We've got rural power companies asking for a pole-top vacuum breaker with a disconnector built in. One unit should clear faults on a 10 kV overhead line, which can rise to 12 kV, and then show the crew a visible break before they touch anything. Plan on 600 a year. It's a mid-priced product: buyers compare quotes, but a failed unit means a truck and an outage.

It carries 630 A at 50 Hz, breaks 20 kA, bears that for 4 s and makes onto 50 kA peak. Insulation is 42 kV for a minute and 75 kV impulse, or 48 and 85 kV across the visible break. It lives in rain and dew for years, so the works need IP54. The phases are 340 mm apart, and the cross-arms have four bolt places on 168 by 900 mm. Line lugs take two M12 bolts 40 mm apart, and the earth lug takes one M12. Jumpers pull along the line with up to 500 N on the upper terminals and 250 N on the disconnector's. Stay within 1,100 x 1,100 mm and 950 mm high in every position of the moving parts, and under 175 kg.

The customer's controller works on 24 V DC and wants the phase currents at 800:5 A. The unit must also supply it with 220 V, 400 VA, from the line. After closing it should be ready to close again within 8 s. With no power at all, a lineman must still be able to do everything with a hook stick and no more than 300 N, and a heavy overcurrent must still trip it. Nobody may be able to open the disconnector under load: with the breaker closed, its lever may give 5 degrees at most. We want 10,000 breaker operations and 2,000 of the disconnector.

**Design reasoning**

## What the line and the lineman demand

Three things shape the design: 630 A through joints that stand in the rain, 20 kA to interrupt, and full operation without electricity. For 75 kV impulse I lay out at least 125 mm of air from bare live metal to the frame, and more across the visible break.

The jumper's 500 N acts about 765 mm above the feet. The pole's support is thinnest at 274 mm, so the moment there is 500 × 0.49 = 245 N m. In a tube of 96 mm outside and 70 mm inside that is 4 MPa, which cast epoxy carries easily.

## Where the visible break goes

Three epoxy poles stand on a stainless box that holds the mechanism. The current leaves each pole sideways on a copper bar, through a ring current transformer. The bar's end carries the disconnector's hinge.

| Choice | Taken | Alternative | Why it loses |
|---|---|---|---|
| Disconnector | Blades hinged on the transformer's bar | Separate unit on the same arms | Six posts instead of three, and more joints per phase |
| Closing energy | Spring, charged by motor or handle | Magnetic actuator | Needs electricity to close; the brief asks for operation with none |
| Linking the poles | Two flat bars and three bell cranks | 25 mm torsion shaft driven at one end | Twists 0.9° at the far pole, 0.5 mm of a 3 mm wipe; the bars stretch under 0.02 mm |

Each blade swings 57° for 80° of the lever. When open, the shortest air path runs from the jaw to the bare upper fitting of the push rod, about 200 mm.

## Keeping the contacts shut at 20 kA

The contacts part by 9 mm, and the spring drive travels 3 mm further as wipe. The contact spring has a rate of 134 N/mm and is squeezed by 11 mm, which gives 1,470 N a pole. Slanted slots in the copper cups behind the contacts make an axial field that keeps the arc diffuse. A stainless ring inside each cup bears the force.

The flexible braid is the smallest plain copper section: 630 / 256 mm² = 2.5 A/mm². Counted as solid copper, it warms by about 150 K at 20 kA for 4 s if no heat leaves it; the air between its wires makes both figures higher. Its maker must give the true copper section, and the rise from running heat must be worked out with it before release. The neck of the hinge block is locally denser, at 2.7 A/mm².

## Energy that a stick can store

The closing spring has 22 N/mm and a crank stroke of 52 mm. Its force runs from about 230 to 1,370 N, so it stores about 41 J, 800 N on average over just under 52 mm. About 32 J of this comes before the latch's height, and I estimate 5 to 6 J to spare.

Charging needs up to 24 N m. A 5 N m gear motor through 6:1 gives about 29 N m after losses. After a closing, the gear first has to catch up with the shaft and then charge it, a full turn in all: at 60 / 6 = 10 rpm that takes about 6 s, or about 7 s if the load slows the shaft from 60° to 50° a second. By hand, 24 N m / 0.14 m = 170 N square to the handle. Pulled straight down at the top of its stroke, 27° up, it takes about 200 N with its return spring. The gear pushes the shaft through a pawl that a fixed pin lifts out at the end, so a motor that runs on can't load the catch.

Closed, three contact springs and the opening spring put about 4,300 N on the latch's roller. Its line passes the latch's pivot by only 2.2 mm, so the half-shaft 55 mm away sees under 200 N. A small coil, a handle or an overcurrent release can turn it.

## Tripping with a dead controller

Each transformer has 160 turns for 800:5 A, and its loop runs through an overcurrent release. With the controller dead, the releases trip at 5 A, that is 800 A in the line. The price is then 3.9² × 0.5 ohm = 8 W of steady heat in each; a live controller shorts them and measures the current itself.

The voltage transformer steps 10 kV down to 220 V. Its core of 56 × 40 mm at 0.5 V a turn runs at 1.0 T. It is rated 500 VA.

## Barring the lever under load

The drive bars end in noses. With the breaker closed they stand in notches of a cam that the disconnector's lever turns. The lever can then move about 3.3°. With the blades out, the cam bars the noses and a locking bar, so the breaker can't be closed. A sprung ball in a sector holds the blades open.

## Pieces, materials and how they are made

At 600 units a year, moulds pay for resin and silicone, of which there are 1,800 poles and as many posts. The plates don't justify press tools, so they are laser-cut and folded.

| Family | Material | Process | What it asks of the shape |
|---|---|---|---|
| Box | Stainless steel 304 | Laser, brake, TIG weld | One folded hood; open below for welding and access |
| Pole housings, transformer bodies, drive rods | Cast epoxy | Pressure gelation; vacuum casting for the voltage transformer | Metal ends grooved or knurled and cast in |
| Interrupter | Alumina, Kovar, OFHC copper, copper-chromium, 304L and 316L | Fired, drawn, turned, sintered; vacuum-brazed | Spigots 0.1 mm under size for braze |
| Terminals, blades, jaws, hinge blocks | Copper ETP, silvered | Sawn, cut, bent, milled | Flat contact faces |
| Posts and push rods | GRP, steel ends, silicone HTV | Crimped, overmoulded | Sheds that leave a split mould |
| Mechanism and disconnector frame | S235, S355, C45, mostly zinc-coated | Laser, brake, turned | Bearing seats reamed after bending |
| Cam, catch, latch, pawls, rollers | 16MnCr5 | Milled or turned, case-hardened, ground | Bores left for grinding |
| Springs | Spring steel, stainless 304 | Coiled | Main springs set by screws |

Bought parts include the gear motor, damper, solenoids, releases, switches, terminal strips, socket, braid, bearings, bushes, ball plunger and fasteners.

## Building it from below

1. Weld the box and press in its bushes.
2. Braze the interrupters, build the poles and bolt them on with their gaskets.
3. Fit current transformers and hinge blocks.
4. Build and wire the mechanism on its left plate. Hook the closing spring on slack and the opening spring with a pull of about 130 N, then stretch both by their screws.
5. Lift the mechanism in, pin the three yokes and set the wipe.
6. Fit pointers and handles through the wall. The charging handle's boss floats until its spindle has centred it, then its nut is tightened.
7. Bolt on disconnector frame, shaft, lever, posts and blades, then the voltage transformer.
8. Set the speeds, test, and close the bottom.

## Check against the brief

| Target | Verdict |
|---|---|
| 12 kV, 630 A, 50 Hz; 20 kA broken and borne for 4 s; 50 kA made | To be tested; about 180 W lost at an estimated 150 micro-ohms a phase |
| 42/75 kV, and 48/85 kV across the break | To be tested; isolating gap about 200 mm |
| IP54, outdoors | To be tested |
| 340 mm phases, 168 × 900 mm feet, M12 lugs | Met as drawn: poles at 340 mm, 13 mm slots at 168 × 900 mm, 13.5 mm holes 40 mm apart, M12 earth stud |
| 500 N and 250 N jumper pull | Met by calculation in the pole, 4 MPa against about 100, and in the post's core, 13 MPa against several hundred; the upper terminal's 60 MPa needs half-hard copper (180 MPa), which its drawing must still call for |
| 1,100 × 1,100 × 950 mm | Met: about 990 × 990 × 860 mm, with handles raised and lever open |
| Under 175 kg | Met on estimate: 136 kg budgeted, but the pieces may add up to 156 kg; to be weighed |
| 24 V control, 800:5 A | Met in voltage and ratio: 24 V motor and coils, 160 turns; accuracy at the controller's burden to be tested |
| 220 V, 400 VA | Rated 500 VA; heating to be tested |
| Ready within 8 s | 6 to 7 s by calculation; to be tested under load |
| Hook stick, 300 N | Charging up to about 200 N; disconnector up to about 250 N straight down on the lever at a friction of 0.2; switching handle under about 20 N for its springs; to be tested |
| Overcurrent trip without power | Set for 800 A; to be tested |
| Lever play under 5° | Met: about 3.3° |
| 10,000 and 2,000 operations | To be tested |
| Mid-range price | Not costed |

Four weak spots stay open:

- A closing spring 10% weak leaves only about 2 to 3 J to spare, so the spring is adjustable and must be measured in service. If the losses measured on the first unit eat that up, it needs a stronger spring.
- The open lever reaches about 80 mm below the feet, and the mounting must leave room for it; the buyers have yet to confirm that.
- Terminals, blades and the pole's collar bolts are bare, guarded only by their height on the pole. We must ask the buyers what height they can promise, or add covers.
- With the controller dead, the three releases heat the box with 24 W at rated load; how warm it gets in the sun is still to be calculated.

design.py (build123d, millimetres) builds the pieces and their assembly, and ends with product, the parts list, where each made piece names the folder of its shop programs. Its other words: bodies: what moves as one, the first standing still; joins: how the copies of a body hold; joints: a tree, each at 0 in the pose drawn; flexible: thin and springy; stops: copies that meet at the end of a range; loops: pins that close a linkage; couples: gears, screws, belts and cables; followers: pushed along until they touch; springs: their two ends; order: each copy with the way it comes from, and how far; show: about six seconds of the product at work; stands: false if it is held, hung or bolted down; mounted: what a wall, door or bench holds; slings: cloth or cord fast to two bodies; yearly: how many are made in a year; spec: the ratings, loads, sizes and flows of such a product; drives: what moves each axis; tools: tool points with their payload; harnesses: wires and cables with their ends, holds and runs, cut to length; fills: oil, gas, sand, potting or vacuum in a vessel, not drawn. Part 1 of 9:

FILE: design.py
"""Outdoor 12 kV, 630 A vacuum breaker with knife disconnector, current transformers and voltage transformer.


Places in the disconnector are (x, z); places in the mechanism are (y, z)."""

import math
from collections import defaultdict

from build123d import *


# ---------------------------------------------------------------- plane geometry
def sin(a):
    return math.sin(math.radians(a))


def cos(a):
    return math.cos(math.radians(a))


def polar(centre, r, angle):
    return centre[0] + r * cos(angle), centre[1] + r * sin(angle)


def heading(a, b):
    return math.degrees(math.atan2(b[1] - a[1], b[0] - a[0]))


def carried(centre, angle, point):
    """A point of a piece that lies on centre, turned by angle."""
    return polar(polar(centre, point[0], angle), point[1], angle + 90)


def knee(a, first, b, second, hand):
    """Where an arm from a meets an arm from b: left of the line from a to b if hand is 1, right if -1."""
    span = math.dist(a, b)
    return polar(a, first, heading(a, b) + hand * math.degrees(math.acos((first**2 + span**2 - second**2) / (2 * first * span))))


def hooked(outer, wire, free, coils, span, *necks):
    """The sizes of a tension spring whose hooks lie round two necks."""
    return outer, wire, round(span + sum(necks) / 2 + wire, 2), free, coils


# ---------------------------------------------------------------- sizes
O = (0, 0)
PHASE = 340
PHASES = (-PHASE, 0, PHASE)
RUN = 0.06  # taken off a shaft that turns
RACE = 0.02  # taken off a ground shaft in a rolling bearing
END_PLAY, PIN_PLAY = 0.2, 0.6  # along a shaft: between machined faces, and over a stack of sheet
SLIP = 0.2  # added to a hole that is left as cut
BRAZE = 0.1  # taken off a spigot that is brazed in
PARTING = 0.4  # height and half width of the seam that a resin mould leaves
NECK, NECK_D = 2, 2.4  # of a necked pin: from its end, diameter
PITCH = {3: 0.5, 4: 0.7, 5: 0.8, 6: 1, 8: 1.25, 10: 1.5, 12: 1.75, 14: 1.5, 16: 2, 24: 3, 25: 1.5, 33: 1.5}
CLEAR = {3: 3.4, 4: 4.5, 5: 5.5, 6: 6.6, 8: 9, 10: 11, 12: 13.5}
FLATS = {3: 5.5, 4: 7, 5: 8, 6: 10, 8: 13, 10: 16, 12: 18, 16: 24, 24: 36}
HEAD = {5: 3.5, 6: 4, 8: 5.3, 10: 6.4, 12: 7.5}
NUT = {4: 3.2, 5: 4.7, 6: 5.2, 8: 6.8, 10: 8.4, 12: 10.8}
FLANGE_NUT = {8: (13, 8, 17.9, 1.2), 10: (15, 10, 21.8, 1.5)}  # flats, height, flange and its rim
WASHER = {3: (3.2, 7, 0.5), 4: (4.3, 9, 0.8), 5: (5.3, 10, 1), 6: (6.4, 12, 1.6), 8: (8.4, 16, 1.6), 10: (10.5, 20, 2), 12: (13, 24, 2.5)}
SPRING_WASHER = {3: (3.1, 6.2, 0.8), 4: (4.1, 7.6, 0.9), 5: (5.1, 9.2, 1.2), 6: (6.1, 11.8, 1.6), 10: (10.2, 18.1, 2.2), 12: (12.2, 21.1, 2.5)}
CONICAL_WASHER = {6: (6.4, 14, 1.5), 8: (8.4, 18, 2), 10: (10.5, 23, 2.5), 12: (13, 29, 3)}  # pressed flat
LARGE_WASHER, SHIM_RING = {4: (4.3, 12, 1), 8: (8.4, 24, 2)}, {4: (4.1, 8, 1), 20: (20.1, 28, 0.5), 32: (32.1, 45, 0.5)}
WASHERS = {"Washer": WASHER, "Large washer": LARGE_WASHER, "Spring washer": SPRING_WASHER, "Conical washer": CONICAL_WASHER, "Shim ring": SHIM_RING}
RELIEF = {8: (6.4, 2), 12: (9.4, 3), 16: (13, 3)}  # behind a thread: diameter, width
CLIP = {6: (12, 0.7), 8: (16, 1), 12: (23, 1.3)}  # groove: outside, thickness
RING_LUG = {5: (5.3, 10, 0.8, 14, 5, 2.3), 6: (6.5, 11, 0.8, 16, 5, 2.3), 8: (8.4, 14, 1.2, 22, 10, 5.8), 10: (10.5, 18, 0.8, 20, 5, 2.3)}  # DIN 46234: hole, width, sheet, reach, barrel, bore
P_CLIP, WELD_STUD = (6, 1.5, 0.8, 12, 11.5), (1, 10)  # bore, liner, sheet, width, to the screw; flange, length

# Box
BOX_X, BOX_Y, ROOF, SILL = 104, 430, 220, 45
HOOD_T, HOOD_R, END_T = 3, 4, 3
INNER_X, INNER_Y = BOX_X - HOOD_T, BOX_Y - END_T
FOOT_X, FOOT_REACH, FOOT_FLARE, SOLE = 113, 37, (65, 90), 4.4
FOOT_SLOT, FOOT_BOLT = (23, 13), (84, 450)  # mounting face: four slots 13 x 23
RIM_W, RIM_H, RIM_EDGE, BOTTOM_T = 15, 20, 6, 2
END_RIM_W, END_RIM_H = RIM_H, RIM_W  # the end rims lie flat, so that a socket spanner passes between their screws and the end plates
RIM_X, HOOD_LOW = INNER_X + RIM_W, SILL + RIM_H  # the walls stand on the rims
FOAM_T, GASKET_T, GASKET_STOP = 3, 2, (10, 6.4)  # the gaskets, free and squeezed; rings round the bottom screws stop the squeeze
RIM_YS, RIM_XS = (-390, -234, -78, 78, 234, 390), (-45, 45)  # bottom screws
BOTTOM_SCREWS = [(s * (RIM_X - RIM_EDGE), y) for s in (-1, 1) for y in RIM_YS] + [(x, s * (INNER_Y - END_RIM_W / 2)) for s in (-1, 1) for x in RIM_XS]
POLE_PLATE, POLE_PLATE_D, POLE_PLATE_T, YOKE_BUSH_D = (PHASE - INNER_Y, 50), 170, 8, 39
TOOLING_HOLES = [(-80, 22), (80, 22)]
GUSSET, GUSSET_T = (34, 35), 3
CT_BRACKET, CT_BRACKET_T = (42, 64, 50), 5  # reach, width, depth
CEILING = ROOF - HOOD_T - POLE_PLATE_T
POLE_BOLTS = [(a * 48, b * 48) for a in (-1, 1) for b in (-1, 1)]
HANGER_PIN = (54, 0)
HANGER_BOLTS = [(a * HANGER_PIN[0], b * 13) for a in (-1, 1) for b in (-1, 1)]
PAD, PAD_Z, PAD_BOLTS, PAD_MITRE = (22, 30, 102), 149, (-23, 33), 23
PAD_Y = BOX_Y - PAD[1] / 2
LUG, LUG_YS, LUG_TOP = (44, 74, 3), (-200, 262), 264  # four, round the centre of mass
GRIP_D, GRIP_Z, GRIP_X, GRIP_DROP, GRIP_END, GRIP_R = 7, 205, 55, 53, 94, 12
SLEEVE = (12, 8, 26)
EARTH = (150, 197)
SOCKET, SOCKET_HOLE, SOCKET_BORE, SOCKET_BACK, SOCKET_CUPS, SOCKET_FLANGE = (68, 105), 33.5, 27, 11, 16, (44, 5)
SOCKET_PINS = [polar(O, r, 360 * k / count) for r, count in ((10, 12), (5, 6), (0, 1)) for k in range(count)]
SOCKET_BRIDGES = [(10, 11), (12, 13), (14, 15)]  # sprung bridges short these pins until the plug's nose lifts them
SOCKET_SCREWS = [(a * 16, b * 16) for a in (-1, 1) for b in (-1, 1)]
GLAND_Z, GLAND_OFF, CABLE_CLIP_Z, BREATHER = 105, 50, 142, (0, 380)

# Pole
POLE_Z, POLE_FOOT_D, POLE_FOOT_H, POLE_FOOT_BORE, SUPPORT_D, SUPPORT_BORE = ROOF + GASKET_T, 165, 50, 100, 96, 64
COLLAR_SEAL, SEAL_DEPTH = (140, 2), 1.5
COLLAR_D, COLLAR_LOW, SEAM, COLLAR_TOP, NECK_Z = 152, 454, 470, 511, 523
POLE_D, POLE_TOP, POLE_BORE = 120, 709, 90
LOWER_SHEDS = [(302 + 23.5 * k, d) for k, d in enumerate((142, 133, 142, 133, 142))]
UPPER_SHEDS = [(548 + 23 * k, d) for k, d in enumerate((148, 148, 156, 148, 156, 148, 156))]
COLLAR_BOLTS = [polar(O, 62, 22 + 90 * k) for k in range(4)]
BAR_Z, BOSS_X, BOSS_D = 487, 80, 46
SEAT_D, SEAT_H, SEAT_FACE, SEAT_WALL, SEAT_POCKET = 140, 36, 68, 11, (36, 30)  # all of it lies inside the collar's seal
BRAID_W, BRAID_T, BRAID_BOLT, BRAID_Z = 32, 4, 56, 495
BRAID_LOOP = (19, 42, 44)  # from and to across the pole, depth under the stem
INSERT = (18, 30)
INSERT_PROUD = GASKET_T + HOOD_T  # the inserts pass through the roof and stand on the pole plate, which so takes the pole's load
HEAD_Z, TERMINAL_Z = 695, 727
TERMINAL_W, TERMINAL_T, TERMINAL_BACK, TERMINAL_KNEE, TERMINAL_LEG, TERMINAL_RISE = 40, 8, 28, 16, 88, 31
CAP = (-35, 23, 50, 38)  # from x, to x, width, height
BAR_END = (20, 60)  # bar end 40 and 50: holes 13.5

# Vacuum interrupter and drive rod
GAP, WIPE = 9, 3
CONTACT_Z, CONTACT_D, CONTACT_H, CONTACT_SPIGOT = 617, 48, 5, 1.5
CUP_H, CUP_BORE, CUP_FLOOR, CUP_SEAT = 16, 34, 5, 16
CUP_SLOTS, CUP_SLOT_W, CUP_SLOT_SLOPE, CUP_SLOT_ROOT, CUP_SLOT_Z = 6, 1.5, 25, 14, 11.5
STEM_TIP = CONTACT_H + CUP_H  # from the contact's face to the stem's shoulder
STEM_D, STEM_HEAD, STEM_END, STEM_FLATS = 24, 32, 515, (22, 56)
GUIDE_D, GUIDE_FLANGE, GUIDE_L, DRAFT = 54, 2.5, 30, 0.5
GUIDE_RING_T, GUIDE_RING_BORE, GUIDE_SCREWS = 6, 29.5, [polar(O, 21.5, 120 * k) for k in range(3)]
ENVELOPE_Z, ENVELOPE_H, ENVELOPE_D, ENVELOPE_BORE = 547, 130, 80, 68
SHIELD_RING = (ENVELOPE_D, 60, 1)
CERAMIC_H = (ENVELOPE_H - SHIELD_RING[2]) / 2
END_CAP_D, END_CAP_H, END_CAP_T = 76, 12, 1.5
SHIELD_D, SHIELD_H, SHIELD_T, SHIELD_MOUTH = 64, 36, 1, 55
# Drawn cups: diameter, height, sheet, hole
END_CAP, BELLOWS_SHIELD, ARC_SHIELD = (END_CAP_D, END_CAP_H, END_CAP_T, STEM_HEAD), (47, 16, SHIELD_T, STEM_D), (SHIELD_D, SHIELD_H, SHIELD_T, SHIELD_MOUTH)
CUP_R, STEM_COLLAR = 3, 14
UNDER_CAP = ENVELOPE_Z + ENVELOPE_H + END_CAP_H - END_CAP_T
BELLOWS_Z, BELLOWS = ENVELOPE_Z - END_CAP_H + END_CAP_T, (43, 33, 50)
ROD_D, ROD_Z, ROD_TOP, ROD_COLLAR = 34, 287, 486, 492
SPRING_Z, CONTACT_SPRING = 231, (33, 6, 50, 61, 5)  # 1,470 N; a spring's sizes: outside, wire, fitted and free length, coils
YOKE_D, YOKE_NECK, YOKE_Z, YOKE_LOW = 35, 25, 199, 159
# The shank runs through the yoke. The gap between the yoke and the nuts on its tail is the wipe: it is gauged and set from below, 2.5 either way
SHANK_D, SHANK_SHOULDER, SHANK_END, SHANK_SLOT, SHANK_SLOT_Z = 16, 162, 137, (19.5, 10.4), 178

# Current transformer
CT_X, CT_D, CT_W, CT_END, CT_STEM, CT_FOOT = -127, 162, 66, -185, (36, 29), ROOF + CT_BRACKET_T
CT_SHEDS = [(256 + 22.25 * k, 66 - k) for k in range(6)]
CT_CORE, CT_BUILD, CT_RATIO = (124, 84, 30), 4, (800, 5)
CT_STUD_L, CT_WAY, CT_CABLE = 18, 8, 6.5
THROUGH_D, THROUGH_TIP, THROUGH_END = 26, 20, -211
THROUGH_BORE, CT_WINDOW = THROUGH_D + 0.2, 30  # in the pole; the transformer stands clear of the bar
# A brass tube lines the window, and a spring in the bar bonds it: the air between them bears no voltage, wet or dry
SCREEN_D, SCREEN_SHORT = 32, 3  # it ends so far inside each face
CT_SCREEN = (SCREEN_D, CT_WINDOW, -BOSS_X - CT_END - 2 * SCREEN_SHORT)
BOND_SPRING, BOND_HOLE = (5, 0.6, 8.8, 12, 6), (5.5, 7)  # 7 N; diameter, depth
THROUGH_SEAL, THROUGH_SEAL_X = (22, 2.5), -SEAT_FACE - 6  # keeps the rain from the pole
THROUGH_KEY = (10, 8)  # hexagon socket: flats, depth
CLAMP_L, CLAMP_BOLT, CLAMP_SLIT = 23, (-11, -22), 2

# Disconnector
LEAN, POST_FOOT, POST_H = 29, (-372, 149), 215
POST_TRUNK, POST_SHEDS = 40, [(50.5 + 28.5 * k, d) for k, d in enumerate((107, 82, 107, 82, 107))]
POST_END, POST_SOCKET, POST_CORE = (52, 7, 46, 48), 22, 30
POST_CORE_L = POST_H - 2 * (POST_END[3] - POST_SOCKET)
POST_BOLTS = [(a * 10, b * 15) for a in (-1, 1) for b in (-1, 1)]
JAW_FOOT, JAW_T, JAW_W, JAW_H = (50, 50, 6), 10, 40, 58
LINE_PAD = (-102, 25, 50, 6)  # from, to, width, thickness
HINGE, BLADE_SLOPE = (-213, 523), 28
BLADE_W, BLADE_T, BLADE_BACK, BLADE_PIN, BLADE_BOLT, BLADE_TIP = 40, 5, 20, 112, 284, 340
BLADE_HOLE, BLADE_CORNER = 8.2, 12
BLADE_LINES, BLADE_LINE = [(-126, -28, -11), (-126, -28, 11), (-249, -131, 0)], (4, 1)  # from, to, across; width, depth
# With 195 N on the jaws and 380 N on the hinges, the lever takes 210 N at a friction of 0.2
BLADE_SPRING = (15, 2.2, 20, 28, 4)
DISC_SPRING, DISC_STACK = (16, 8.2, 0.6, 0.11), 5  # pressed to a cone of 0.11
COVER = (258, 344, -19, 32)  # from and to along the blade, and across it
SHAFT, SHAFT_D, SHAFT_END = (-218, 186), 25, 450
SWING = 80  # gives an isolating gap of 200
HUB_D, HUB_L, ARM, ARM_T, PUSH = 38, 35, 85, 8, 330
PUSH_SHEDS = [(71 + 29 * k, d) for k, d in enumerate((52, 69) * 3)]
PUSH_TOP = polar(HINGE, BLADE_PIN, 180 + BLADE_SLOPE)
PUSH_FOOT = knee(SHAFT, ARM, PUSH_TOP, PUSH, 1)
CHEEK_T, CHEEK_LOW, CHEEK_LIP, CHEEK_X = 4, 108, 28, -BOX_X - PAD[0]
BEAM, BEAM_STRIP_T, BEAM_ACCESS = (70, 25, 4), 2, 32
SHAFT_BUSH = (SHAFT_D, 28, 16.5, 35, 1.5)  # bore, outside, length, flange and its thickness
STOP_D, STOP_L, STOP_R, STOP_ANGLES, FINGER_W = 12, 34, 50, (-45, 177), 20
FINGER_OFF, FINGER_Y = math.degrees(math.asin((FINGER_W + STOP_D) / 2 / STOP_R)), 11
# A ball runs on a sector at the far end of the shaft. Its deep seat holds the blades open with 14 N m and more, against the 4.3 of their weight;
# its shallow one tells the hand that they are home. Each seat lies a little short of the ball, which so presses the shaft onto its stop
DETENT, DETENT_GAP, DETENT_R = (24, 34, 15, 5.5), 0.8, 55  # thread, length, ball, stroke; the gap to the sector is set with the shaft's float taken up
DETENT_SEATS, SEAT_LEAD, SECTOR_W, SECTOR_T = (6, 14), 0.5, 24, 6  # closed and open; degrees; across the track
DETENT_ANGLE = STOP_ANGLES[1] + math.degrees(math.asin((SECTOR_W + STOP_D) / 2 / STOP_R)) + SWING
DETENT_AT = polar(SHAFT, DETENT_R, DETENT_ANGLE)
DETENT_PRESS = DETENT[3] - DETENT_GAP - DETENT[2] / 2 + math.sqrt((DETENT[2] / 2) ** 2 - (DETENT_SEATS[0] / 2 - DETENT_R * sin(SEAT_LEAD)) ** 2)
LEVER_T, LEVER_W, LEVER_RISE, LEVER_EYE, LEVER_PIN = 5, 50, 24, 285, 70
LEVER_Y = -492  # keeps 125 of air to the near phase as it swings past
LABEL, LABEL_AT, LABEL_RIVET, RIVET_HOLE = (60, 35, 1), 145, 24.5, 3.1

# Interlock
LOCK, LOCK_CRANK, LINK, LINK_Y = (0, 85), 18.5, 186, -454.5
LOCK_DISC, LOCK_DISC_Y = (51, 6), -442
LOCK_WELD_D = 22  # the disc is welded from behind in a chamfer, and dressed flush
LINK_TOP = polar(SHAFT, LEVER_PIN, LEVER_RISE)
LINK_FOOT = knee(LOCK, LOCK_CRANK, LINK_TOP, LINK, 1)
LOCK_CAM, LOCK_CAM_Y, NOSE_Y, NOSE_H = (76, 6), -387, -410, 12
LOCK_WINDOW, NOSE_PLAY = (-7, 14), 0.8  # the noses enter while the cam stands between these angles, that is with the lever up to 2.8 degrees short of its stop
SPINDLE_D, INNER_HUB = 16, (26, 15)
WALL_BUSH, SEAL_BORE = (SPINDLE_D, 18, 6, 24, 1), 16.3  # spindles turn in two plastic bushes, and only their O-rings touch the stainless bosses
LOCK_BOSS_H = 5

# Spring mechanism
PLATE_X, PLATE_T, PLATE_TOP = 33, 4, 199
PLATE_OUT = PLATE_X + PLATE_T
PIVOT_Z, LIFT_ARM, BAR_ARM, THROW, OVER, CAM_OVER = 173, 32, 80, 21.6, 1.3, 0.7
CRANK_X, CRANK_T, BAR_X, BAR_W, BAR_T = 13, 5, 18.3, 25, 4
PIVOTS = [(y + LIFT_ARM, PIVOT_Z) for y in PHASES]
ROCKER, ROLLER_ARM, ROLLER_D, ROLLER_ANGLE = (-162, PIVOT_Z), 45, 22, -68
CLOSED = -THROW / 2
LIFT_Z = PIVOT_Z + LIFT_ARM * sin(THROW / 2) / cos(THROW / 2)
BAR_PINS = [polar(p, BAR_ARM, CLOSED - 90) for p in (ROCKER, *PIVOTS)]
BAR_TRAVEL, BAR_LEVEL = 2 * BAR_ARM * sin(THROW / 2), BAR_PINS[0][1]
NOSE_Z = BAR_LEVEL - (BAR_W - NOSE_H) / 2
CAM_ROLLER, LATCH_ROLLER = (polar(ROCKER, ROLLER_ARM, CLOSED + a) for a in (ROLLER_ANGLE, 180))
SPRING_BAR, CROSSHEAD, OPENING_NECKS = (85, BAR_LEVEL), (295, 125), (11, 12)
OPENING_SPRING = hooked(34, 4.5, 149, 21, math.dist(SPRING_BAR, CROSSHEAD), *OPENING_NECKS)  # 610 N; open, its 380 N hold the gap against the air on the bellows
HOOK_GROOVE, OPENING_WAY = OPENING_SPRING[1] + 0.4, heading(SPRING_BAR, CROSSHEAD)
# Two screws through the post draw the crosshead, stretch the spring and set the opening speed: 7 each way, or 55 N
OPENING_POST, DRAW_XS, POST_FLATS, CROSSHEAD_L = polar(CROSSHEAD, 24, OPENING_WAY), (-22, 22), 12, 63
CRANK_HUB, CRANK_EYE, CRANK_SLOT, SPACER_D = 18, 12, (3, 10.1), 16
SLOT_AT, SLOT_TURN = (-LIFT_ARM / cos(THROW / 2), 0), 6  # the slot lies nearly level while the contact springs are pressed
DAMPER, DAMPER_ROD, DAMPER_TRAVEL = (14, 69, 12.5), (4.8, 10, 5), 11  # thread, length, stroke; rod, button, its height
DAMPER_BAR, DAMPER_SEAT, STRIKER = (74, 124), (25, 20, 24), (-13, 124)  # the seat's diameter, flats and their width
DAMPER_OUT = DAMPER[2] + 3 + DAMPER_ROD[2]
DAMPER_Y = STRIKER[0] + 5 + BAR_TRAVEL - DAMPER_TRAVEL + DAMPER_OUT
CHARGE, CHARGE_D, CHARGE_CRANK, PAST_CENTRE = (-110, 145), 20, 26, 8
SHAFT_NEEDLES, ROLLER_NEEDLES, BALL_BEARING = (CHARGE_D, 26, 10), (10, 14, 12), (10, 22, 6, 25, 1.5)  # HK 2010, HK 1012, F6900
NEEDLE_WALL, BEARING_X, BEARING_BOSS = 0.5, 28.5, (36, 42)
KEY_ANGLE, KEYS, CAM_T = 286, ((11, 32), (46, 14)), 12
FLYWHEEL_D, FLYWHEEL_T, FLYWHEEL_SEAT, FLYWHEEL_WELD_D, PILOT = 116, 8, 18, 26, (15.9, 66)
KEY_W, KEY_SUNK, KEYWAY, KEYWAY_R = 6, 3.5, 2.8, 0.5  # DIN 6885: width, depth in the shaft and in the hub, corner
# The cam lifts the rocker past closed, waits for latch and half-shaft to fall in, and sets it down on the latch. Its nose has left the roller's
# whole way while the closing spring still drives it, so that the breaker trips freely wherever the shaft comes to rest
CAM_START, CAM_LIFT = 200, [(0, 18), (20, 18.9), (40, 23.3), (60, 29), (80, 33.2), (100, 35.3), (112, 35.7)]
CAM_FALL = [(125, 35.6), (138, 35)]
CRANK_PIN, CLOSING_EYE, CLOSING_POST, CLOSING_X = polar(CHARGE, CHARGE_CRANK, 180 - PAST_CENTRE), (107, 145), (137, 145), -79
# An eye bolt between two nuts stretches the spring, and sets its energy and the closing speed: 6 each way, or 4 J
EYE_BOLT, ANCHOR_HEAD = (10, 60, 20, 12), (22, 14, 24)  # thread, length, eye and its thickness; diameter, flats and their width
CLOSING_NECKS = (18, -6.9)  # the second hook bears on the edges of the eye, short of its middle
CLOSING_SPRING = hooked(36, 6, 192, 22.25, math.dist(CRANK_PIN, CLOSING_EYE), *CLOSING_NECKS)  # 1,370 N, 41 J, of which 32 J come before the latch's height
SHEAVE = (23.5, 12.4)  # diameter, which passes through the hook, and width
MODULE, BACKLASH, PINION_TEETH, GEAR_TEETH, GEAR_X, GEAR_W, MOTOR_ANGLE = 1, 0.1, 20, 120, -40, 10, 25
MOTOR = polar(CHARGE, MODULE * (PINION_TEETH + GEAR_TEETH) / 2, MOTOR_ANGLE)
MOTOR_HOLES = [polar(O, 16, a) for a in (-90, 0, 90, 180)]
MOTOR_SCREWS = MOTOR_HOLES[:3]  # the fourth hole lies behind the gear
GEAR_BORE, GEAR_LEAD, GEAR_POCKET, GEAR_TURN, PINION_HUB = 32, 0.5, (109, 6), MOTOR_ANGLE + 180 / GEAR_TEETH, (17, 7)
# The gear runs loose on a dog wheel with one tooth, which a pawl in its pocket pushes round. Past the dead centre the spring snaps the tooth away
# onto the catch, and a pin in the side plate lifts the pawl before it has caught up: however far the motor runs on, it can't load the catch
POCKET_X, DOG_X, DOG_ROOT, DOG_TIP, DOG_KEY = GEAR_X - GEAR_POCKET[1], -39.2, 27, 31, 10
DOG_ANGLE, GEAR_LAG = 220, 5  # of the tooth's face; the gear has stopped so far short of it
DRIVER_R, DRIVER_LEAD, DRIVER_T = 39, 38, 5
DRIVER_EAR, DRIVER_HORN = (3, 2, 38.5), (12.5, 48, 2)  # radius, thickness, from the shaft; length, angle, tip
DRIVER_ANGLE = DOG_ANGLE + GEAR_LAG + DRIVER_LEAD
DRIVER, LIFTER, EAR_HOLE = polar(CHARGE, DRIVER_R, DRIVER_ANGLE), polar(CHARGE, 50, DRIVER_ANGLE + 4), carried(CHARGE, DOG_ANGLE + GEAR_LAG, (DRIVER_EAR[2], DRIVER_EAR[0]))
STUD_SPIGOT, STUD_SINK = 6, 8
RATCHET_X, RATCHET_T, RATCHET_TEETH, RATCHET_TIP, RATCHET_ROOT, GULLET = 43, 10, 24, 30, 25, 1.3
RATCHET_GAP = 3  # teeth left out: the last stroke ends past the dead centre, 2 degrees before the catch lands, and the handle then runs idle
PAWL_X, PAWL_T, PAWL_R, PAWL_LEAD, PAWL_ANGLES = 45, 8, 40, 35, (85, 260)
PAWL_RIDE = 3.5  # the holding pawl lies a third of a tooth behind the driving one, so that both fall in with way to spare
PAWL_EYE, PAWL_BORE, PAWL_SPRING_XS, PEG_ARM, PEG_SPAN = (13, 0), 8, (PAWL_X - 4, PAWL_X + PAWL_T + 4), 12, 28
RETURN_SPRING, RELEASE_SPRING = (hooked(6, 0.6, 22, coils, PEG_SPAN, NECK_D, NECK_D) for coils in (18, 18.25))  # 4 N; hooks in line, and crossed
PAWL_POST = polar(PAWL_EYE, PEG_SPAN, -100)
DRIVER_POST, DRIVER_SPRING_X = knee(CHARGE, 40, EAR_HOLE, PEG_SPAN + DRIVER_EAR[0] - 1, -1), POCKET_X + DRIVER_T - DRIVER_EAR[1] / 2
DRIVER_EYE = polar(DRIVER_POST, PEG_SPAN, heading(DRIVER_POST, EAR_HOLE))
HAND_ARM_X, HAND_EYE, HAND_STROKE, HAND_SPAN, HAND_SPRING_X = 61, (26, -5), 43, 66, 82.2
HANDLE_SPRING = hooked(10, 1.25, 49, 26, HAND_SPAN, NECK_D, NECK_D)  # 29 N
HAND_POST = polar(polar(CHARGE, *HAND_EYE), HAND_SPAN, 78)
HALF_D, HALF_TURN, HALF_RANGE, HALF_PLAY, COIL_ARM, COIL_STROKE = 12, 23, 28, 0.5, 16, 5.5
CATCH_R, CATCH_X, CATCH_ANGLE = 44, 23.3, 114
CLOSE_HALF = polar(CHARGE, CATCH_R + HALF_PLAY, CATCH_ANGLE)
LATCH, LATCH_TAIL, LATCH_ANGLE, LATCH_T, LATCH_SWING = (-204, 123), 55, 141.5, 10, 24  # the roller's 4,300 N pass the pivot by 2.2, and put 150 N on the half-shaft
LATCH_SEAT, LATCH_PRESS, LATCH_SPAN = 16, 0.03, 46
LATCH_SPRING = hooked(10, 1.6, 41.2, 15.25, LATCH_SPAN, NECK_D, NECK_D)  # 64 N
TRIP_HALF = polar(LATCH, LATCH_TAIL + HALF_PLAY, LATCH_ANGLE)
# A rubber ring catches the latch's heel just past its seat. The cam so sets the roller down on a latch that is at rest, with its tail on the half-shaft
BUFFER_BAR, BUFFER, HEEL, HEEL_PLAY = (-251.5, 116), (26, 14, 12), (51, 4, 11), 0.3  # outside, bore, width; length, width at tip and root; degrees
TRIP_SPRING = hooked(6, 0.7, 24.5, 18.25, PEG_SPAN, NECK_D, NECK_D)  # 6 N
# A release lies in its transformer's loop for good: 260 turns of 1 mm wire, 0.5 ohm, 8 W at the 3.9 A of rated load, which its base leads into the side plate.
# At 5 A it pulls 24 N, of which its calibrating spring leaves 16; it meets the lever after a free run, and so strikes it as well
RELEASE, RELEASE_WALLS, RELEASE_COIL, RELEASE_CORE = (56, 40, 38), (3, 2.5, 4), 34, 18  # length, width, depth; ends, sides, base
RELEASE_NOSE, RELEASE_RUN, RELEASE_HOLES = 4.5, 5.5, (8, 28)
RELEASE_AXIS = RELEASE_WALLS[2] + RELEASE_COIL / 2
COIL_NOSE, COIL_HOLES, COIL_SPACER = 16, (9.5, 29.5), (6, 3.2, 8)
COIL_X, PEG_X = PLATE_OUT + RELEASE_AXIS, -25
TAPPET_D, TAPPET_ARMS, TAPPET_PLAY = 6, {"closing": 24, "trip": 22}, 1
TAPPET_T, TAPPET_RING, CENTRING_ARM, YIELD_ARM, YIELD_TURN, WALL_STOP = 4, 17, 52, 42, 18, (20, 13)
BARRING_PIN, BARRING_PLAY = (-203, 61), 2  # on the closing tappet; the drive bar's lug stands before it while the breaker is closed
FINGER, FINGER_T, HALF_FLAT, NOTCH_R = 3, 5, 3.5, 0.5
LOCKING_ARM, LOCKING_ARM_T, LOCKING_FLAT, LOCKING_KNOB = 16, 3, 5.1, 8
LOCKING_W, LOCKING_T, LOCKING_STROKE, LOCKING_GUIDES, GUIDE_SHOULDER = 16, 4, 8, [(-248, 135), (-186, 149)], (5.5, 5)
LOCKING_EYE, LOCKING_SPRING_X = (-299, 151), -24.5
FEELER, FEELER_X, FEELER_T, FEELER_ARM, FEELER_TAIL, FEELER_NOSE = polar(CHARGE, 40, -25), 37.3, 5, 26, 28, 1
SNAIL_LOW, SNAIL_LEAD = 19, 5  # the feeler drops off the step after the dead centre, and before the catch lands
FEELER_TIP = knee(FEELER, FEELER_ARM, CHARGE, SNAIL_LOW + FEELER_NOSE, 1)
FEELER_LIFTED = polar(FEELER, FEELER_ARM, heading(FEELER, FEELER_TIP) + THROW)
SWITCH, SWITCH_HOLES, SWITCH_BUTTON, SWITCH_PRESS = (27.8, 15.9, 10.3), [(-11.1, 5.15), (11.1, -5.15)], (6.3, 10.75), 1.8
LIMIT_SWITCH = carried(polar(FEELER, FEELER_TAIL, 270 + THROW / 2), 0, (4 + SWITCH_BUTTON[1] - SWITCH_PRESS, -SWITCH_BUTTON[0]))
AUX_SWITCH = (SPRING_BAR[0] + BAR_TRAVEL + 5 + SWITCH_BUTTON[1] - SWITCH_PRESS, BAR_LEVEL - SWITCH_BUTTON[0])
SPACERS = [*PIVOTS, BUFFER_BAR, DAMPER_BAR]
STRIP, STRIP_SCREWS, STRIP_SEAT = (215, 151.5), (-64, 64), 3.5
KEEL = [(-340, 153), (-300, 94), (-140, 69), (165, 69), (215, 107), (335, 107), (370, 153)]  # the plates' lower edge
SADDLE = [(290, PLATE_TOP), (275, 180), (155, 180), (140, PLATE_TOP)]  # where the loom crosses the plates
TIES = {n: (polar(KEEL[k], s, heading(*KEEL[k:k + 2])), heading(*KEEL[k:k + 2])) for n, (k, s) in enumerate(((1, 32), (1, 135), (2, 70), (2, 160), (2, 250), (3, 20), (4, 105)), 1)}
BRIDGES = {"t1": ((-278, 105), -12, 1), "coil tie": ((-190, 138), 90, 1), "motor tie": ((-18, 110), 120, 1), "fork": ((300, 172), -15, 1),  # place, way, plate
           "release tie": ((-184, 114), 100, -1), "riser": ((50, 135), 70, -1), "upper tie": ((115, 186), 15, -1)}
TIE_HOLE, SADDLE_TIE = 5.5, (250, SADDLE[1][1])
EARTH_SCREW, LOCK_WASHER = (315, 150), (6.4, 11, 0.7)

# Handles and pointers
WALL_IN, WALL_OUT = 92, 112
# The charging handle's boss floats 1.5 each way in the wall. The spindle centres it on the charging shaft, and only then is its nut drawn tight
FLOAT_THREAD, FLOAT_HOLE, FLOAT_FLANGE, FLOAT_FLATS, FLOAT_SEAL = 25, 28, (42, 3.5), 24, (32, 2)
SLOTTED_NUT = (38, 32, 7, 5, 2)  # KM 5: outside, at the chamfer, height; width and depth of a slot
SWITCHING, SWITCH_LEVER_X, SWITCH_LEVER = (-185, 151), 158, 150  # its far eye lies clear of the charging handle
CHARGE_LEVER_X, CHARGE_LEVER, CHARGE_RISE = 151, 140, 27
HANDLE_T, SWITCH_TURN, POINTER_X = 4, 16, 115
POINTER_L, POINTER_HEAD, POINTER_WAYS = 90, (30, 26), (270, 0)  # the tip moves 34; the ways of the position and the charge pointer
POINTER_SPIGOT, POINTER_D, TANG = 14, 7.7, (4, 3.5)
POINTER_T, POINTER_SQUARE = 2, (8, 1.8)  # a square on the spindle sets the pointer's angle and keeps it: flats, length
DIAL_T, TICK = 3, (6, 0.5)  # width and depth of a tick
TICKS = [[polar(O, POINTER_L + s, a) for s in (-2, 8)] for a in (-THROW / 2, THROW / 2)]

# Voltage transformer
VT, VT_Z, VT_BODY = (290, 170), 250, (96, 260, 247)
VT_AXIS, VT_BARREL, VT_SHOULDER = 153, (190, 120), (20, 36)
VT_BOX, VT_BOX_R, VT_LID_T, VT_SEAL_T = (96, 124, 79), 5, 3, 1
VT_MOUTH = VT_BOX[0] - VT_LID_T - VT_SEAL_T
FUSE_BODY, FUSE_TAG, FUSE_SPAN = (12, 24), (11, 0.8), 38
VT_BOLTS = [(a * 45, b * 110) for a in (-1, 1) for b in (-1, 1)]
VT_CORE, VT_WINDOW = (56, 40), (150, 80)
CORE_BAND, CORE_PAD, CORE_PAD_END = (19, 0.5), 2, 50
VT_COIL_DS, VT_COIL_LS, VT_LEAD = (71, 90, 108, 156), (90, 90, 70), (38, 45)
VT_VOLTS, VT_VA, VT_TURN_VOLTS = (10000, 220), 500, 0.5
BUSHING_Y, BUSHING_LEAN, BUSHING_H, BUSHING_ROOT, BUSHING_TRUNK = 70, 12, 238, 62, 56
BUSHING_SHEDS = [(49 + 21 * k, d) for k, d in enumerate((80, 108, 88, 108, 88, 108, 84, 92))]
BOOT_TURN, SPOUT_Z, SPOUT_L, SPOUT_DROOP = -38, 251, 70, 5
BOOT_SEAM, BOOT_BUTTONS = (57, 4), [(43, 219), (52, 205), (51, 228)]  # reach, half thickness
ARM_YS, ARM_X, ARM_TUBE, ARM_BOLT, ARM_PAD = (VT[1] - 35, VT[1] + 35), (-118, 336), (40, 20, 2), 86, 6
ARM_R, ARM_SLEEVE = 3, 18

UP = (Align.CENTER, Align.CENTER, Align.MIN)
DOWN = (Align.CENTER, Align.CENTER, Align.MAX)
CUT = Mode.SUBTRACT


# ---------------------------------------------------------------- sketches and features
def outline(*corners):
    """A face through corners (u, v), rounded where a radius follows."""
    with BuildSketch() as face:
        Polygon(*[c[:2] for c in corners], align=None)
        for radius in sorted({c[2] for c in corners if len(c) > 2}):
            spots = [c[:2] for c in corners if c[2:] == (radius,)]
            fillet([v for v in face.vertices() if any(math.dist((v.X, v.Y), s) < 1e-4 for s in spots)], radius)
    return face.sketch


def folded(line, t, r):
    """The section of a sheet t thick that lies left of line, bent to the inside radius r."""
    ways = [heading(a, b) for a, b in zip(line, line[1:])]
    near, far = [line[0]], [polar(line[0], t, ways[0] + 90)]
    for corner, a, b in zip(line[1:], ways, ways[1:]):
        turn = (b - a + 180) % 360 - 180
        near.append((*corner, r + t if turn > 0 else r))
        far.append((*polar(corner, t / cos(turn / 2), a + 90 + turn / 2), r if turn > 0 else r + t))
    return outline(*near, line[-1], polar(line[-1], t, ways[-1] + 90), *far[::-1])


def web(*eyes):
    """Round ends (centre, radius), each joined to the next by their tangents."""
    with BuildSketch() as face:
        for (a, r), (b, s) in zip(eyes, eyes[1:]):
            way, flank = heading(a, b), math.degrees(math.acos((r - s) / math.dist(a, b)))
            with BuildLine():
                ThreePointArc(polar(a, r, way + flank), polar(a, r, way + 180), polar(a, r, way - flank))
                Line(polar(a, r, way - flank), polar(b, s, way - flank))
                ThreePointArc(polar(b, s, way - flank), polar(b, s, way), polar(b, s, way + flank))
                Line(polar(b, s, way + flank), polar(a, r, way + flank))
            make_face()
    return face.sketch


def half(*corners):
    """The half section (r, z) of a round piece."""
    return Plane.XZ * outline(*corners)


def stepped(start, *steps, bore=0, edge=0.5, lead=0):
    """The half section of a shaft from z = start through steps (diameter, to z). edge chamfers both ends, or (first, last); lead the mouths of the bore."""
    rim, z = [], start
    for d, to in steps:
        rim += [(d / 2, z), (d / 2, to)]
        z = to
    (first, _), (last, _), (a, b) = rim[0], rim[-1], edge if isinstance(edge, tuple) else (edge, edge)
    rim = [(first - a, start), (first, start + a), *rim[1:-1], (last, z - b), (last - b, z)]
    return half(*dict.fromkeys([(bore / 2, start + lead), (bore / 2 + lead, start), *rim, (bore / 2 + lead, z), (bore / 2, z - lead)]))


def thread_tip(m):
    """The chamfer that starts a thread."""
    return round(0.7 * PITCH[m], 1)


def groove(d, size, at):
    """Steps of a shaft d for the groove of an E-clip, from z = at."""
    return (d, at), (size, at + CLIP[size][1] + 0.05)


def seal_groove(d, bore, cord, at):
    """Steps of a shaft d for the groove of an O-ring that lies on z = at."""
    return (d, at - 0.7 * cord), (bore, at + 0.7 * cord)


def sheds(core, rows, under, over, tip, base=0):
    """Corners of weather sheds (height, diameter) on a core, from below."""
    return [c for z, d in rows for c in ((core / 2, z - base - under, 2), (d / 2, z - base - tip / 2, tip * 0.45), (d / 2, z - base + tip / 2, tip * 0.45), (core / 2, z - base + over, 2))]


def holes(d, *spots):
    """Round holes in the open sketch."""
    with Locations(*spots):
        Circle(d / 2, mode=CUT)


def drill(plane, d, depth, *spots):
    """Holes into the open part, from a plane that faces the drill."""
    with Locations(*[plane * Pos(*s) for s in spots or [O]]):
        Cylinder(d / 2, depth, align=DOWN, mode=CUT)


def tap(plane, m, depth, *spots):
    """Blind threads, drilled three pitches deeper."""
    core, floor = (m - PITCH[m]) / 2, depth + 3 * PITCH[m]
    with BuildPart(mode=Mode.PRIVATE) as room:
        revolve(half(O, (m / 2, 0), (m / 2, -depth), (core, -depth), (core, -floor), (0, -floor - 0.6 * core)), Axis.Z)
    add([plane * Pos(*s) * room.part for s in spots or [O]], mode=CUT)


def cross_hole(d, z, angle=0):
    """A hole across the axis z."""
    with Locations(Pos(0, 0, z) * Rot(0, 0, angle) * Rot(0, 90, 0)):
        Cylinder(d / 2, 200, mode=CUT)


def face_groove(plane, bore, cord):
    """The drafted groove for an O-ring, in a face of the open part."""
    r = (bore + cord) / 2
    with Locations(plane):
        add(turned(half((r + 0.75 * cord, 0), (r + 0.7 * cord, -SEAL_DEPTH), (r - 0.7 * cord, -SEAL_DEPTH), (r - 0.75 * cord, 0))), mode=CUT)


def flats(across, low, high):
    """Two flats on a round part, square to y."""
    with Locations(*[(0, s * (across / 2 + 10), low) for s in (-1, 1)]):
        Box(50, 20, high - low, align=UP, mode=CUT)


def keyed_bore(mode=CUT, play=0):
    """The bore of a piece on the charging shaft, with its keyway toward +x."""
    Circle((CHARGE_D + play) / 2, mode=mode)
    RectangleRounded(CHARGE_D / 2 + KEYWAY, KEY_W + play, KEYWAY_R, align=(Align.MIN, Align.CENTER), mode=mode)


def inside_corners(sketch):
    """The corners at which a sketch's outline turns inward."""
    face = sketch.face()

    def opening(corner):
        return sum(((edge % end) * (1 - 2 * end) for edge in face.edges() for end in (0, 1) if (edge @ end - corner).length < 1e-5), Vector())

    return [v for v in face.outer_wire().vertices() if not face.is_inside(Vector(v) + opening(Vector(v)) * 0.05, 1e-4)]


def facing(origin, way):
    return Plane(origin, x_dir=(0, 1, 0) if way[0] else (1, 0, 0), z_dir=way)


def below(z=0):
    return facing((0, 0, z), (0, 0, -1))


def above(z):
    return Plane.XY.offset(z)


def turned(section):
    with BuildPart() as piece:
        revolve(section, Axis.Z)
    return piece.part


def tube(d, bore, length):
    return turned(stepped(0, (d, length), bore=bore, edge=0))


def coil(outer, wire, length, *_):
    return tube(outer, outer - 2 * wire, length)


def hooked_coil(outer, wire, length, _, coils):
    """The length of a tension spring runs from the middle of the wire in one hook to that in the other."""
    r = (outer - wire) / 2
    with BuildPart() as end:
        with BuildSketch(Plane.YZ), Locations((0, 2 * r)):
            Circle(wire / 2)
        revolve(axis=Axis((0, 0, r), (0, -1, 0)), revolution_arc=270)
        with BuildSketch(Plane.YZ), Locations((0, 2 * r)):
            Circle(wire / 2)
        extrude(amount=r)
    with BuildPart() as spring:
        revolve(stepped(2 * r - 0.55 * wire, (outer, length - 2 * r + 0.55 * wire), bore=outer - 2 * wire, edge=0), Axis.Z)
        add([end.part, Rot(0, 0, 360 * coils) * end.part.mirror(above(length / 2))])
        Cylinder(outer, length, align=UP, mode=Mode.INTERSECT)
    return spring.part


def bent_rod(d, radius, *points):
    with BuildPart() as rod:
        with BuildLine() as path:
            FilletPolyline(*points, radius=radius)
        with BuildSketch(Plane(points[0], z_dir=Vector(points[1]) - Vector(points[0]))):
            Circle(d / 2)
        sweep(path=path.line)
    return rod.part


# ---------------------------------------------------------------- standard parts
def hexagon(flats, low, high):
    """A chamfered hexagon, as the first feature of a part."""
    with BuildSketch(above(low), mode=Mode.PRIVATE) as face:
        RegularPolygon(flats / 2, 6, major_radius=False)
    extrude(face.sketch, high - low)
    revolve(half((0, low), (flats * 0.49, low), (flats * 0.59, low + flats * 0.08), (flats * 0.59, high - flats * 0.08), (flats * 0.49, high), (0, high)), Axis.Z, mode=Mode.INTERSECT)


def make_bolt(m, length):
    with BuildPart() as bolt:
        hexagon(FLATS[m], 0, HEAD[m])
        revolve(half(O, (m / 2, 0), (m / 2, 0.6 - length), (m / 2 - 0.6, -length), (0, -length)), Axis.Z)
    return bolt.part


def make_nut(m, height=None, flats=None):
    with BuildPart() as nut:
        hexagon(flats or FLATS[m], 0, height or NUT[m])
        Hole(m / 2)
    return nut.part


def make_lock_nut():
    with BuildPart() as nut:
        hexagon(FLATS[8], 0, NUT[8])
        revolve(half((0, NUT[8]), (6.1, NUT[8]), (5.2, 9.2), (0, 9.2)), Axis.Z)
        Hole(4)
    return nut.part


def make_flange_nut(m):
    across, h, d, t = FLANGE_NUT[m]
    with BuildPart() as nut:
        hexagon(across, 0, h)
        revolve(half(O, (d / 2, 0), (d / 2, t), (across / 2 - 0.5, 2 * t), (0, 2 * t)), Axis.Z)
        Hole(m / 2)
    return nut.part


def make_slotted_nut():
    d, top, h, w, depth = SLOTTED_NUT
    with BuildPart() as nut:
        revolve(half((FLOAT_THREAD / 2, 0), (d / 2, 0), (d / 2, h - 2), (top / 2, h), (FLOAT_THREAD / 2, h)), Axis.Z)
        with PolarLocations(d / 2, 4):
            Box(2 * depth, w, h, align=UP, mode=CUT)
    return nut.part


def make_washer(m, sizes=WASHER):
    bore, d, t = sizes[m]
    return tube(d, bore, t)


def make_spring_washer(m):
    bore, d, t = SPRING_WASHER[m]
    with BuildPart() as washer:
        revolve(stepped(0, (d, t), bore=bore, edge=0), Axis.Z, 354)
    return washer.part


def make_disc_spring():
    d, bore, t, cone = DISC_SPRING
    return turned(half((d / 2, 0), (d / 2, t), (bore / 2, t + cone), (bore / 2, cone)))


def make_lock_washer():
    bore, d, t = LOCK_WASHER
    with BuildPart() as washer:
        with BuildSketch():
            Circle(d / 2)
            holes(bore, O)
            with PolarLocations(d / 2, 12):
                Rectangle(2.4, 0.6, mode=CUT)
        extrude(amount=t)
    return washer.part


def make_screw(m, length, flange=0):
    d, h, key = {3: (5.7, 1.65, 2), 4: (7.6, 2.2, 2.5), 8: (14, 4.4, 5)}[m]
    with BuildPart() as screw:
        revolve(half((0, -length), (m / 2, -length), (m / 2, 0), (d / 2, 0), (d / 2, h * 0.2), (d * 0.38, h * 0.75, 2), (d * 0.22, h), (0, h)), Axis.Z)
        if flange:
            Cylinder(flange / 2, h / 3, align=UP)
        with BuildSketch(above(h)):
            RegularPolygon(key / 2, 6, major_radius=False)
        extrude(amount=-h * 0.6, mode=CUT)
    return screw.part


def make_cap_screw(m, length):
    d, key = {6: (10, 5)}[m]
    with BuildPart() as screw:
        revolve(stepped(-length, (m, 0), (d, m)), Axis.Z)
        with BuildSketch(above(m)):
            RegularPolygon(key / 2, 6, major_radius=False)
        extrude(amount=-0.55 * m, mode=CUT)
    return screw.part


def make_eye_bolt():
    """Its eye lies on the origin and looks along x; its shank runs along +z."""
    m, length, d, t = EYE_BOLT
    with BuildPart() as bolt:
        revolve(stepped(0, (m, length), edge=(0, thread_tip(m))), Axis.Z)
        with Locations(Rot(0, 90, 0)):
            add(turned(half((0, -t / 2), (d / 2, -t / 2, 2), (d / 2, t / 2, 2), (0, t / 2))))
        cross_hole(m, 0)
    return bolt.part


def make_shoulder_screw():
    d, length = GUIDE_SHOULDER
    with BuildPart() as screw:
        revolve(stepped(-6, (4, 0), (d - RUN, length), (8.5, length + 2.4)), Axis.Z)
        with Locations((0, 0, length + 2.4)):
            Box(8.5, 1, 1.2, align=DOWN, mode=CUT)
    return screw.part


def make_set_screw(m, length):
    with BuildPart() as screw:
        revolve(stepped(-length, (m, 0), edge=0.4), Axis.Z)
        with BuildSketch():
            RegularPolygon(m / 4, 6, major_radius=False)
        extrude(amount=-m / 2, mode=CUT)
    return screw.part


def make_weld_stud(m):
    flange, length = WELD_STUD
    return turned(stepped(-flange, (m + 1.5, 0), (m, length - flange), edge=(0, 0.5)))


def make_grooved_pin(d, length):
    return turned(stepped(0, (d, length), edge=0.4))


def make_necked_pin(length):
    """A spring's hook lies in its neck."""
    return turned(stepped(0, (4, length - NECK - 0.9), (NECK_D, length - NECK + 0.9), (4, length), edge=0.4))


def make_spring_pin(d, length):
    return turned(stepped(-length / 2, (d, length / 2), bore=d * 0.6))


def make_clevis_pin(grip, d=10 - RUN):
    return turned(stepped(-2.5, (14, 0), *groove(d, 8, grip + PIN_PLAY), (d, grip + 4)))


def make_clip(size):
    d, t = CLIP[size]
    with BuildPart() as clip:
        with BuildSketch():
            Circle(d / 2)
            holes(size, O)
            add(outline(O, polar(O, d, -32), polar(O, d, 32)), mode=CUT)
        extrude(amount=t)
    return clip.part


def make_bush(bore, d, length, flange, t):
    return turned(stepped(t - length, (d, 0), (flange, t), bore=bore, edge=0))


def make_key(length):
    with BuildPart() as key:
        with BuildSketch(Plane.YZ.offset(CHARGE_D / 2 - KEY_SUNK)):
            SlotOverall(length, KEY_W, rotation=90)
        extrude(amount=KEY_W)
        chamfer(key.edges().group_by(Axis.X)[-1], 0.3)
    return key.part


def make_square_key(length):
    with BuildPart() as key:
        with BuildSketch(Plane.YZ.offset(CHARGE_D / 2 - KEY_SUNK)):
            Rectangle(KEY_W, length)
        extrude(amount=KEY_W)
        chamfer(key.edges().filter_by(Axis.Z), 0.3)
    return key.part


def make_needle_cup(bore, d, length):
    needle = (d - bore) / 2 - NEEDLE_WALL
    with BuildPart() as drawn_cup:
        Cylinder(d / 2, length)
        fillet(drawn_cup.edges().filter_by(GeomType.CIRCLE), 0.8 * NEEDLE_WALL)
        Cylinder(d / 2 - NEEDLE_WALL, length - 2 * NEEDLE_WALL, mode=CUT)
        Cylinder(bore / 2 + 0.2 * needle, length, mode=CUT)  # the lips keep the cage in
    return drawn_cup.part


def make_needles(bore, d, length):
    needle, room = (d - bore) / 2 - NEEDLE_WALL, length - 2 * NEEDLE_WALL
    middle = (bore + needle) / 2
    with BuildPart() as cage:
        Cylinder(middle + 0.25 * needle, room - 0.2)
        Cylinder(middle - 0.2 * needle, room, mode=CUT)
        with PolarLocations(middle, 18):
            Cylinder(needle / 2 - 0.01, room - 0.4 * needle - 0.6)
    return cage.part


def make_bearing_outer():
    return make_bush(BALL_BEARING[0] + 3.6, *BALL_BEARING[1:])


def make_bearing_inner():
    bore, _, width, _, t = BALL_BEARING
    return turned(stepped(t - width, (bore + 3.5, t), bore=bore, edge=0, lead=0.3))


def make_o_ring(bore, cord):
    with BuildPart() as ring:
        Torus((bore + cord) / 2, cord / 2)
    return ring.part


def make_rivet():
    grip = LEVER_T + LABEL[2]
    return turned(half((0, 1.8), (2.65, 1.8, 1.7), (2.65, 0), (1.5, 0), (1.5, -grip), (2.65, -grip), (2.65, -grip - 1.8, 1.7), (0, -grip - 1.8)))


def make_gland():
    with BuildPart() as gland:
        hexagon(15, 0, 3.5)
        revolve(half((0, -8), (6, -8), (6, 5.5), (8.35, 5.5), (8.35, 17), (6, 22), (0, 22)), Axis.Z)
        Hole(3.3)
    return gland.part

def make_breather():
    with BuildPart() as breather:
        hexagon(17, 0, 7.5)
        Cylinder(6, 10, align=DOWN)
        drill(below(-10), 6, 15.5)
        for angle in (30, 90, 150):
            cross_hole(2.5, 4, angle)
    return breather.part


def make_ring_lug(m):
    hole, w, t, reach, barrel, bore = RING_LUG[m]
    with BuildPart() as lug:
        with BuildSketch():
            add(web((O, w / 2), ((reach - barrel, 0), bore / 2 + t)))
            holes(hole, O)
        extrude(amount=t)
        mouth = Plane.YZ.offset(reach) * Pos(0, bore / 2 + t + 0.1)
        with Locations(mouth):
            Cylinder(bore / 2 + t, barrel, align=DOWN)
        drill(mouth, bore, barrel)
    return lug.part


def make_p_clip():
    """The cable runs along y, and the screw stands on the origin."""
    bore, liner, t, w, arm = P_CLIP
    r = bore / 2 + liner + t
    with BuildPart() as band:
        with BuildSketch(Plane.XZ):
            with Locations((-arm, r)):
                Circle(r)
            add(outline((-arm, 0), (w / 2, 0), (w / 2, 2 * t), (-arm, 2 * t)))
            holes(bore + 2 * liner, (-arm, r))
        extrude(amount=w / 2, both=True)
        fillet(band.edges().filter_by(Axis.Z).group_by(Axis.X)[-1], 0.4 * w)
        Hole(WASHER[5][0] / 2)
    return band.part


def make_p_clip_liner():
    bore, liner, t, w, arm = P_CLIP
    return Pos(-arm, w / 2, bore / 2 + liner + t) * Rot(90, 0, 0) * tube(bore + 2 * liner, bore, w)


def make_fuse():
    """Its tags lie on z = 0, along x."""
    (d, length), (w, t) = FUSE_BODY, FUSE_TAG
    with BuildPart() as fuse:
        with Locations(Pos(0, 0, d / 2) * Rot(0, 90, 0)):
            Cylinder(d / 2, length)
        with BuildSketch():
            SlotCenterToCenter(FUSE_SPAN, w)
            Rectangle(length - 4, w, mode=CUT)
            holes(WASHER[5][0], (-FUSE_SPAN / 2, 0), (FUSE_SPAN / 2, 0))
        extrude(amount=t)
    return fuse.part


def make_solenoid():
    """It pushes along +z; its base, with two M3 holes, faces -x."""
    with BuildPart() as frame:
        with Locations((-1, 0, 0)):
            Box(24, 28, 39, align=DOWN)
        with Locations((-0.3, 0, -19.5)):
            Box(19.4, 28, 35.8, mode=CUT)
        Cylinder(9, 39, align=DOWN)
        drill(Plane.XY, 6.1, 39)
        drill(facing((-13, 0, -19.5), (-1, 0, 0)), 3, 3, (0, -10), (0, 10))
    return frame.part


def make_solenoid_plunger():
    back = -39 - COIL_STROKE
    return turned(half((0, back - 1), (6, back - 1), (6, back), (3, back), (3, 0), (4, 0), (4, COIL_NOSE, 3.8), (0, COIL_NOSE)))


def release_core(front, play=0):
    """Corners of the armature, whose 60 degree cone begins at z = front."""
    r, back = RELEASE_CORE / 2, 2 - RELEASE[0] - play
    return (0, back), (r + play, back), (r + play, front - (r - 3) * cos(30) / sin(30)), (3 + play, front)


def make_release():
    """It pushes along +z; its base, with two M4 holes, faces -x."""
    (length, w, depth), (end, wall, base) = RELEASE, RELEASE_WALLS
    with BuildPart() as frame:
        with Locations((depth / 2 - RELEASE_AXIS, 0, -length / 2)):
            Box(depth, w, length)
            fillet(frame.edges().filter_by(Axis.Z).group_by(Axis.X)[0], base)
            with Locations((base, 0, 0)):
                Box(depth, w - 2 * wall, length - 2 * end, mode=CUT)
        Cylinder(RELEASE_COIL / 2 - 0.3, length, align=DOWN)
        revolve(half(*release_core(-end - 1, 0.1), (3.1, 0), O), Axis.Z, mode=CUT)
        for s in RELEASE_HOLES:
            drill(facing((-RELEASE_AXIS, 0, -s), (-1, 0, 0)), 4, base)
    return frame.part


def make_release_plunger():
    return turned(half(*release_core(-RELEASE_WALLS[0] - 1 - RELEASE_RUN - COIL_STROKE), (3, RELEASE_NOSE, 2.8), (0, RELEASE_NOSE)))


def make_damper():
    d, length, stroke = DAMPER
    with BuildPart() as body:
        revolve(stepped(-length, (d - 3, 6 - length), (d, -3), (d - 3, 0)), Axis.Z)
        flats(d - 4, -length, 4 - length)
        drill(Plane.XY, DAMPER_ROD[0] + 0.2, stroke + 10)
    return body.part


def make_damper_rod():
    rod, button, h = DAMPER_ROD
    return turned(stepped(-10, (rod, DAMPER_OUT - h), (button, DAMPER_OUT), edge=(0, 1.5)))


def make_detent():
    m, length, ball, _ = DETENT
    with BuildPart() as body:
        revolve(stepped(-length, (m, 0), edge=1), Axis.Z)
        drill(Plane.XY, ball + 0.1, ball + 1)
        with Locations((0, 0, -length)):
            Box(m, 3, 3, align=UP, mode=CUT)
    return body.part


def make_detent_ball():
    _, _, d, stroke = DETENT
    with BuildPart() as ball, Locations((0, 0, stroke - d / 2)):
        Sphere(d / 2)
    return ball.part


def make_socket():
    w, t = SOCKET_FLANGE
    with BuildPart() as socket:
        with BuildSketch():
            RectangleRounded(w, w, 4)
            holes(4, *SOCKET_SCREWS)
        extrude(amount=-t)
        revolve(stepped(-SOCKET_BACK, (30, 0), (33, 20)), Axis.Z)
        Hole(SOCKET_BORE / 2)
    return socket.part
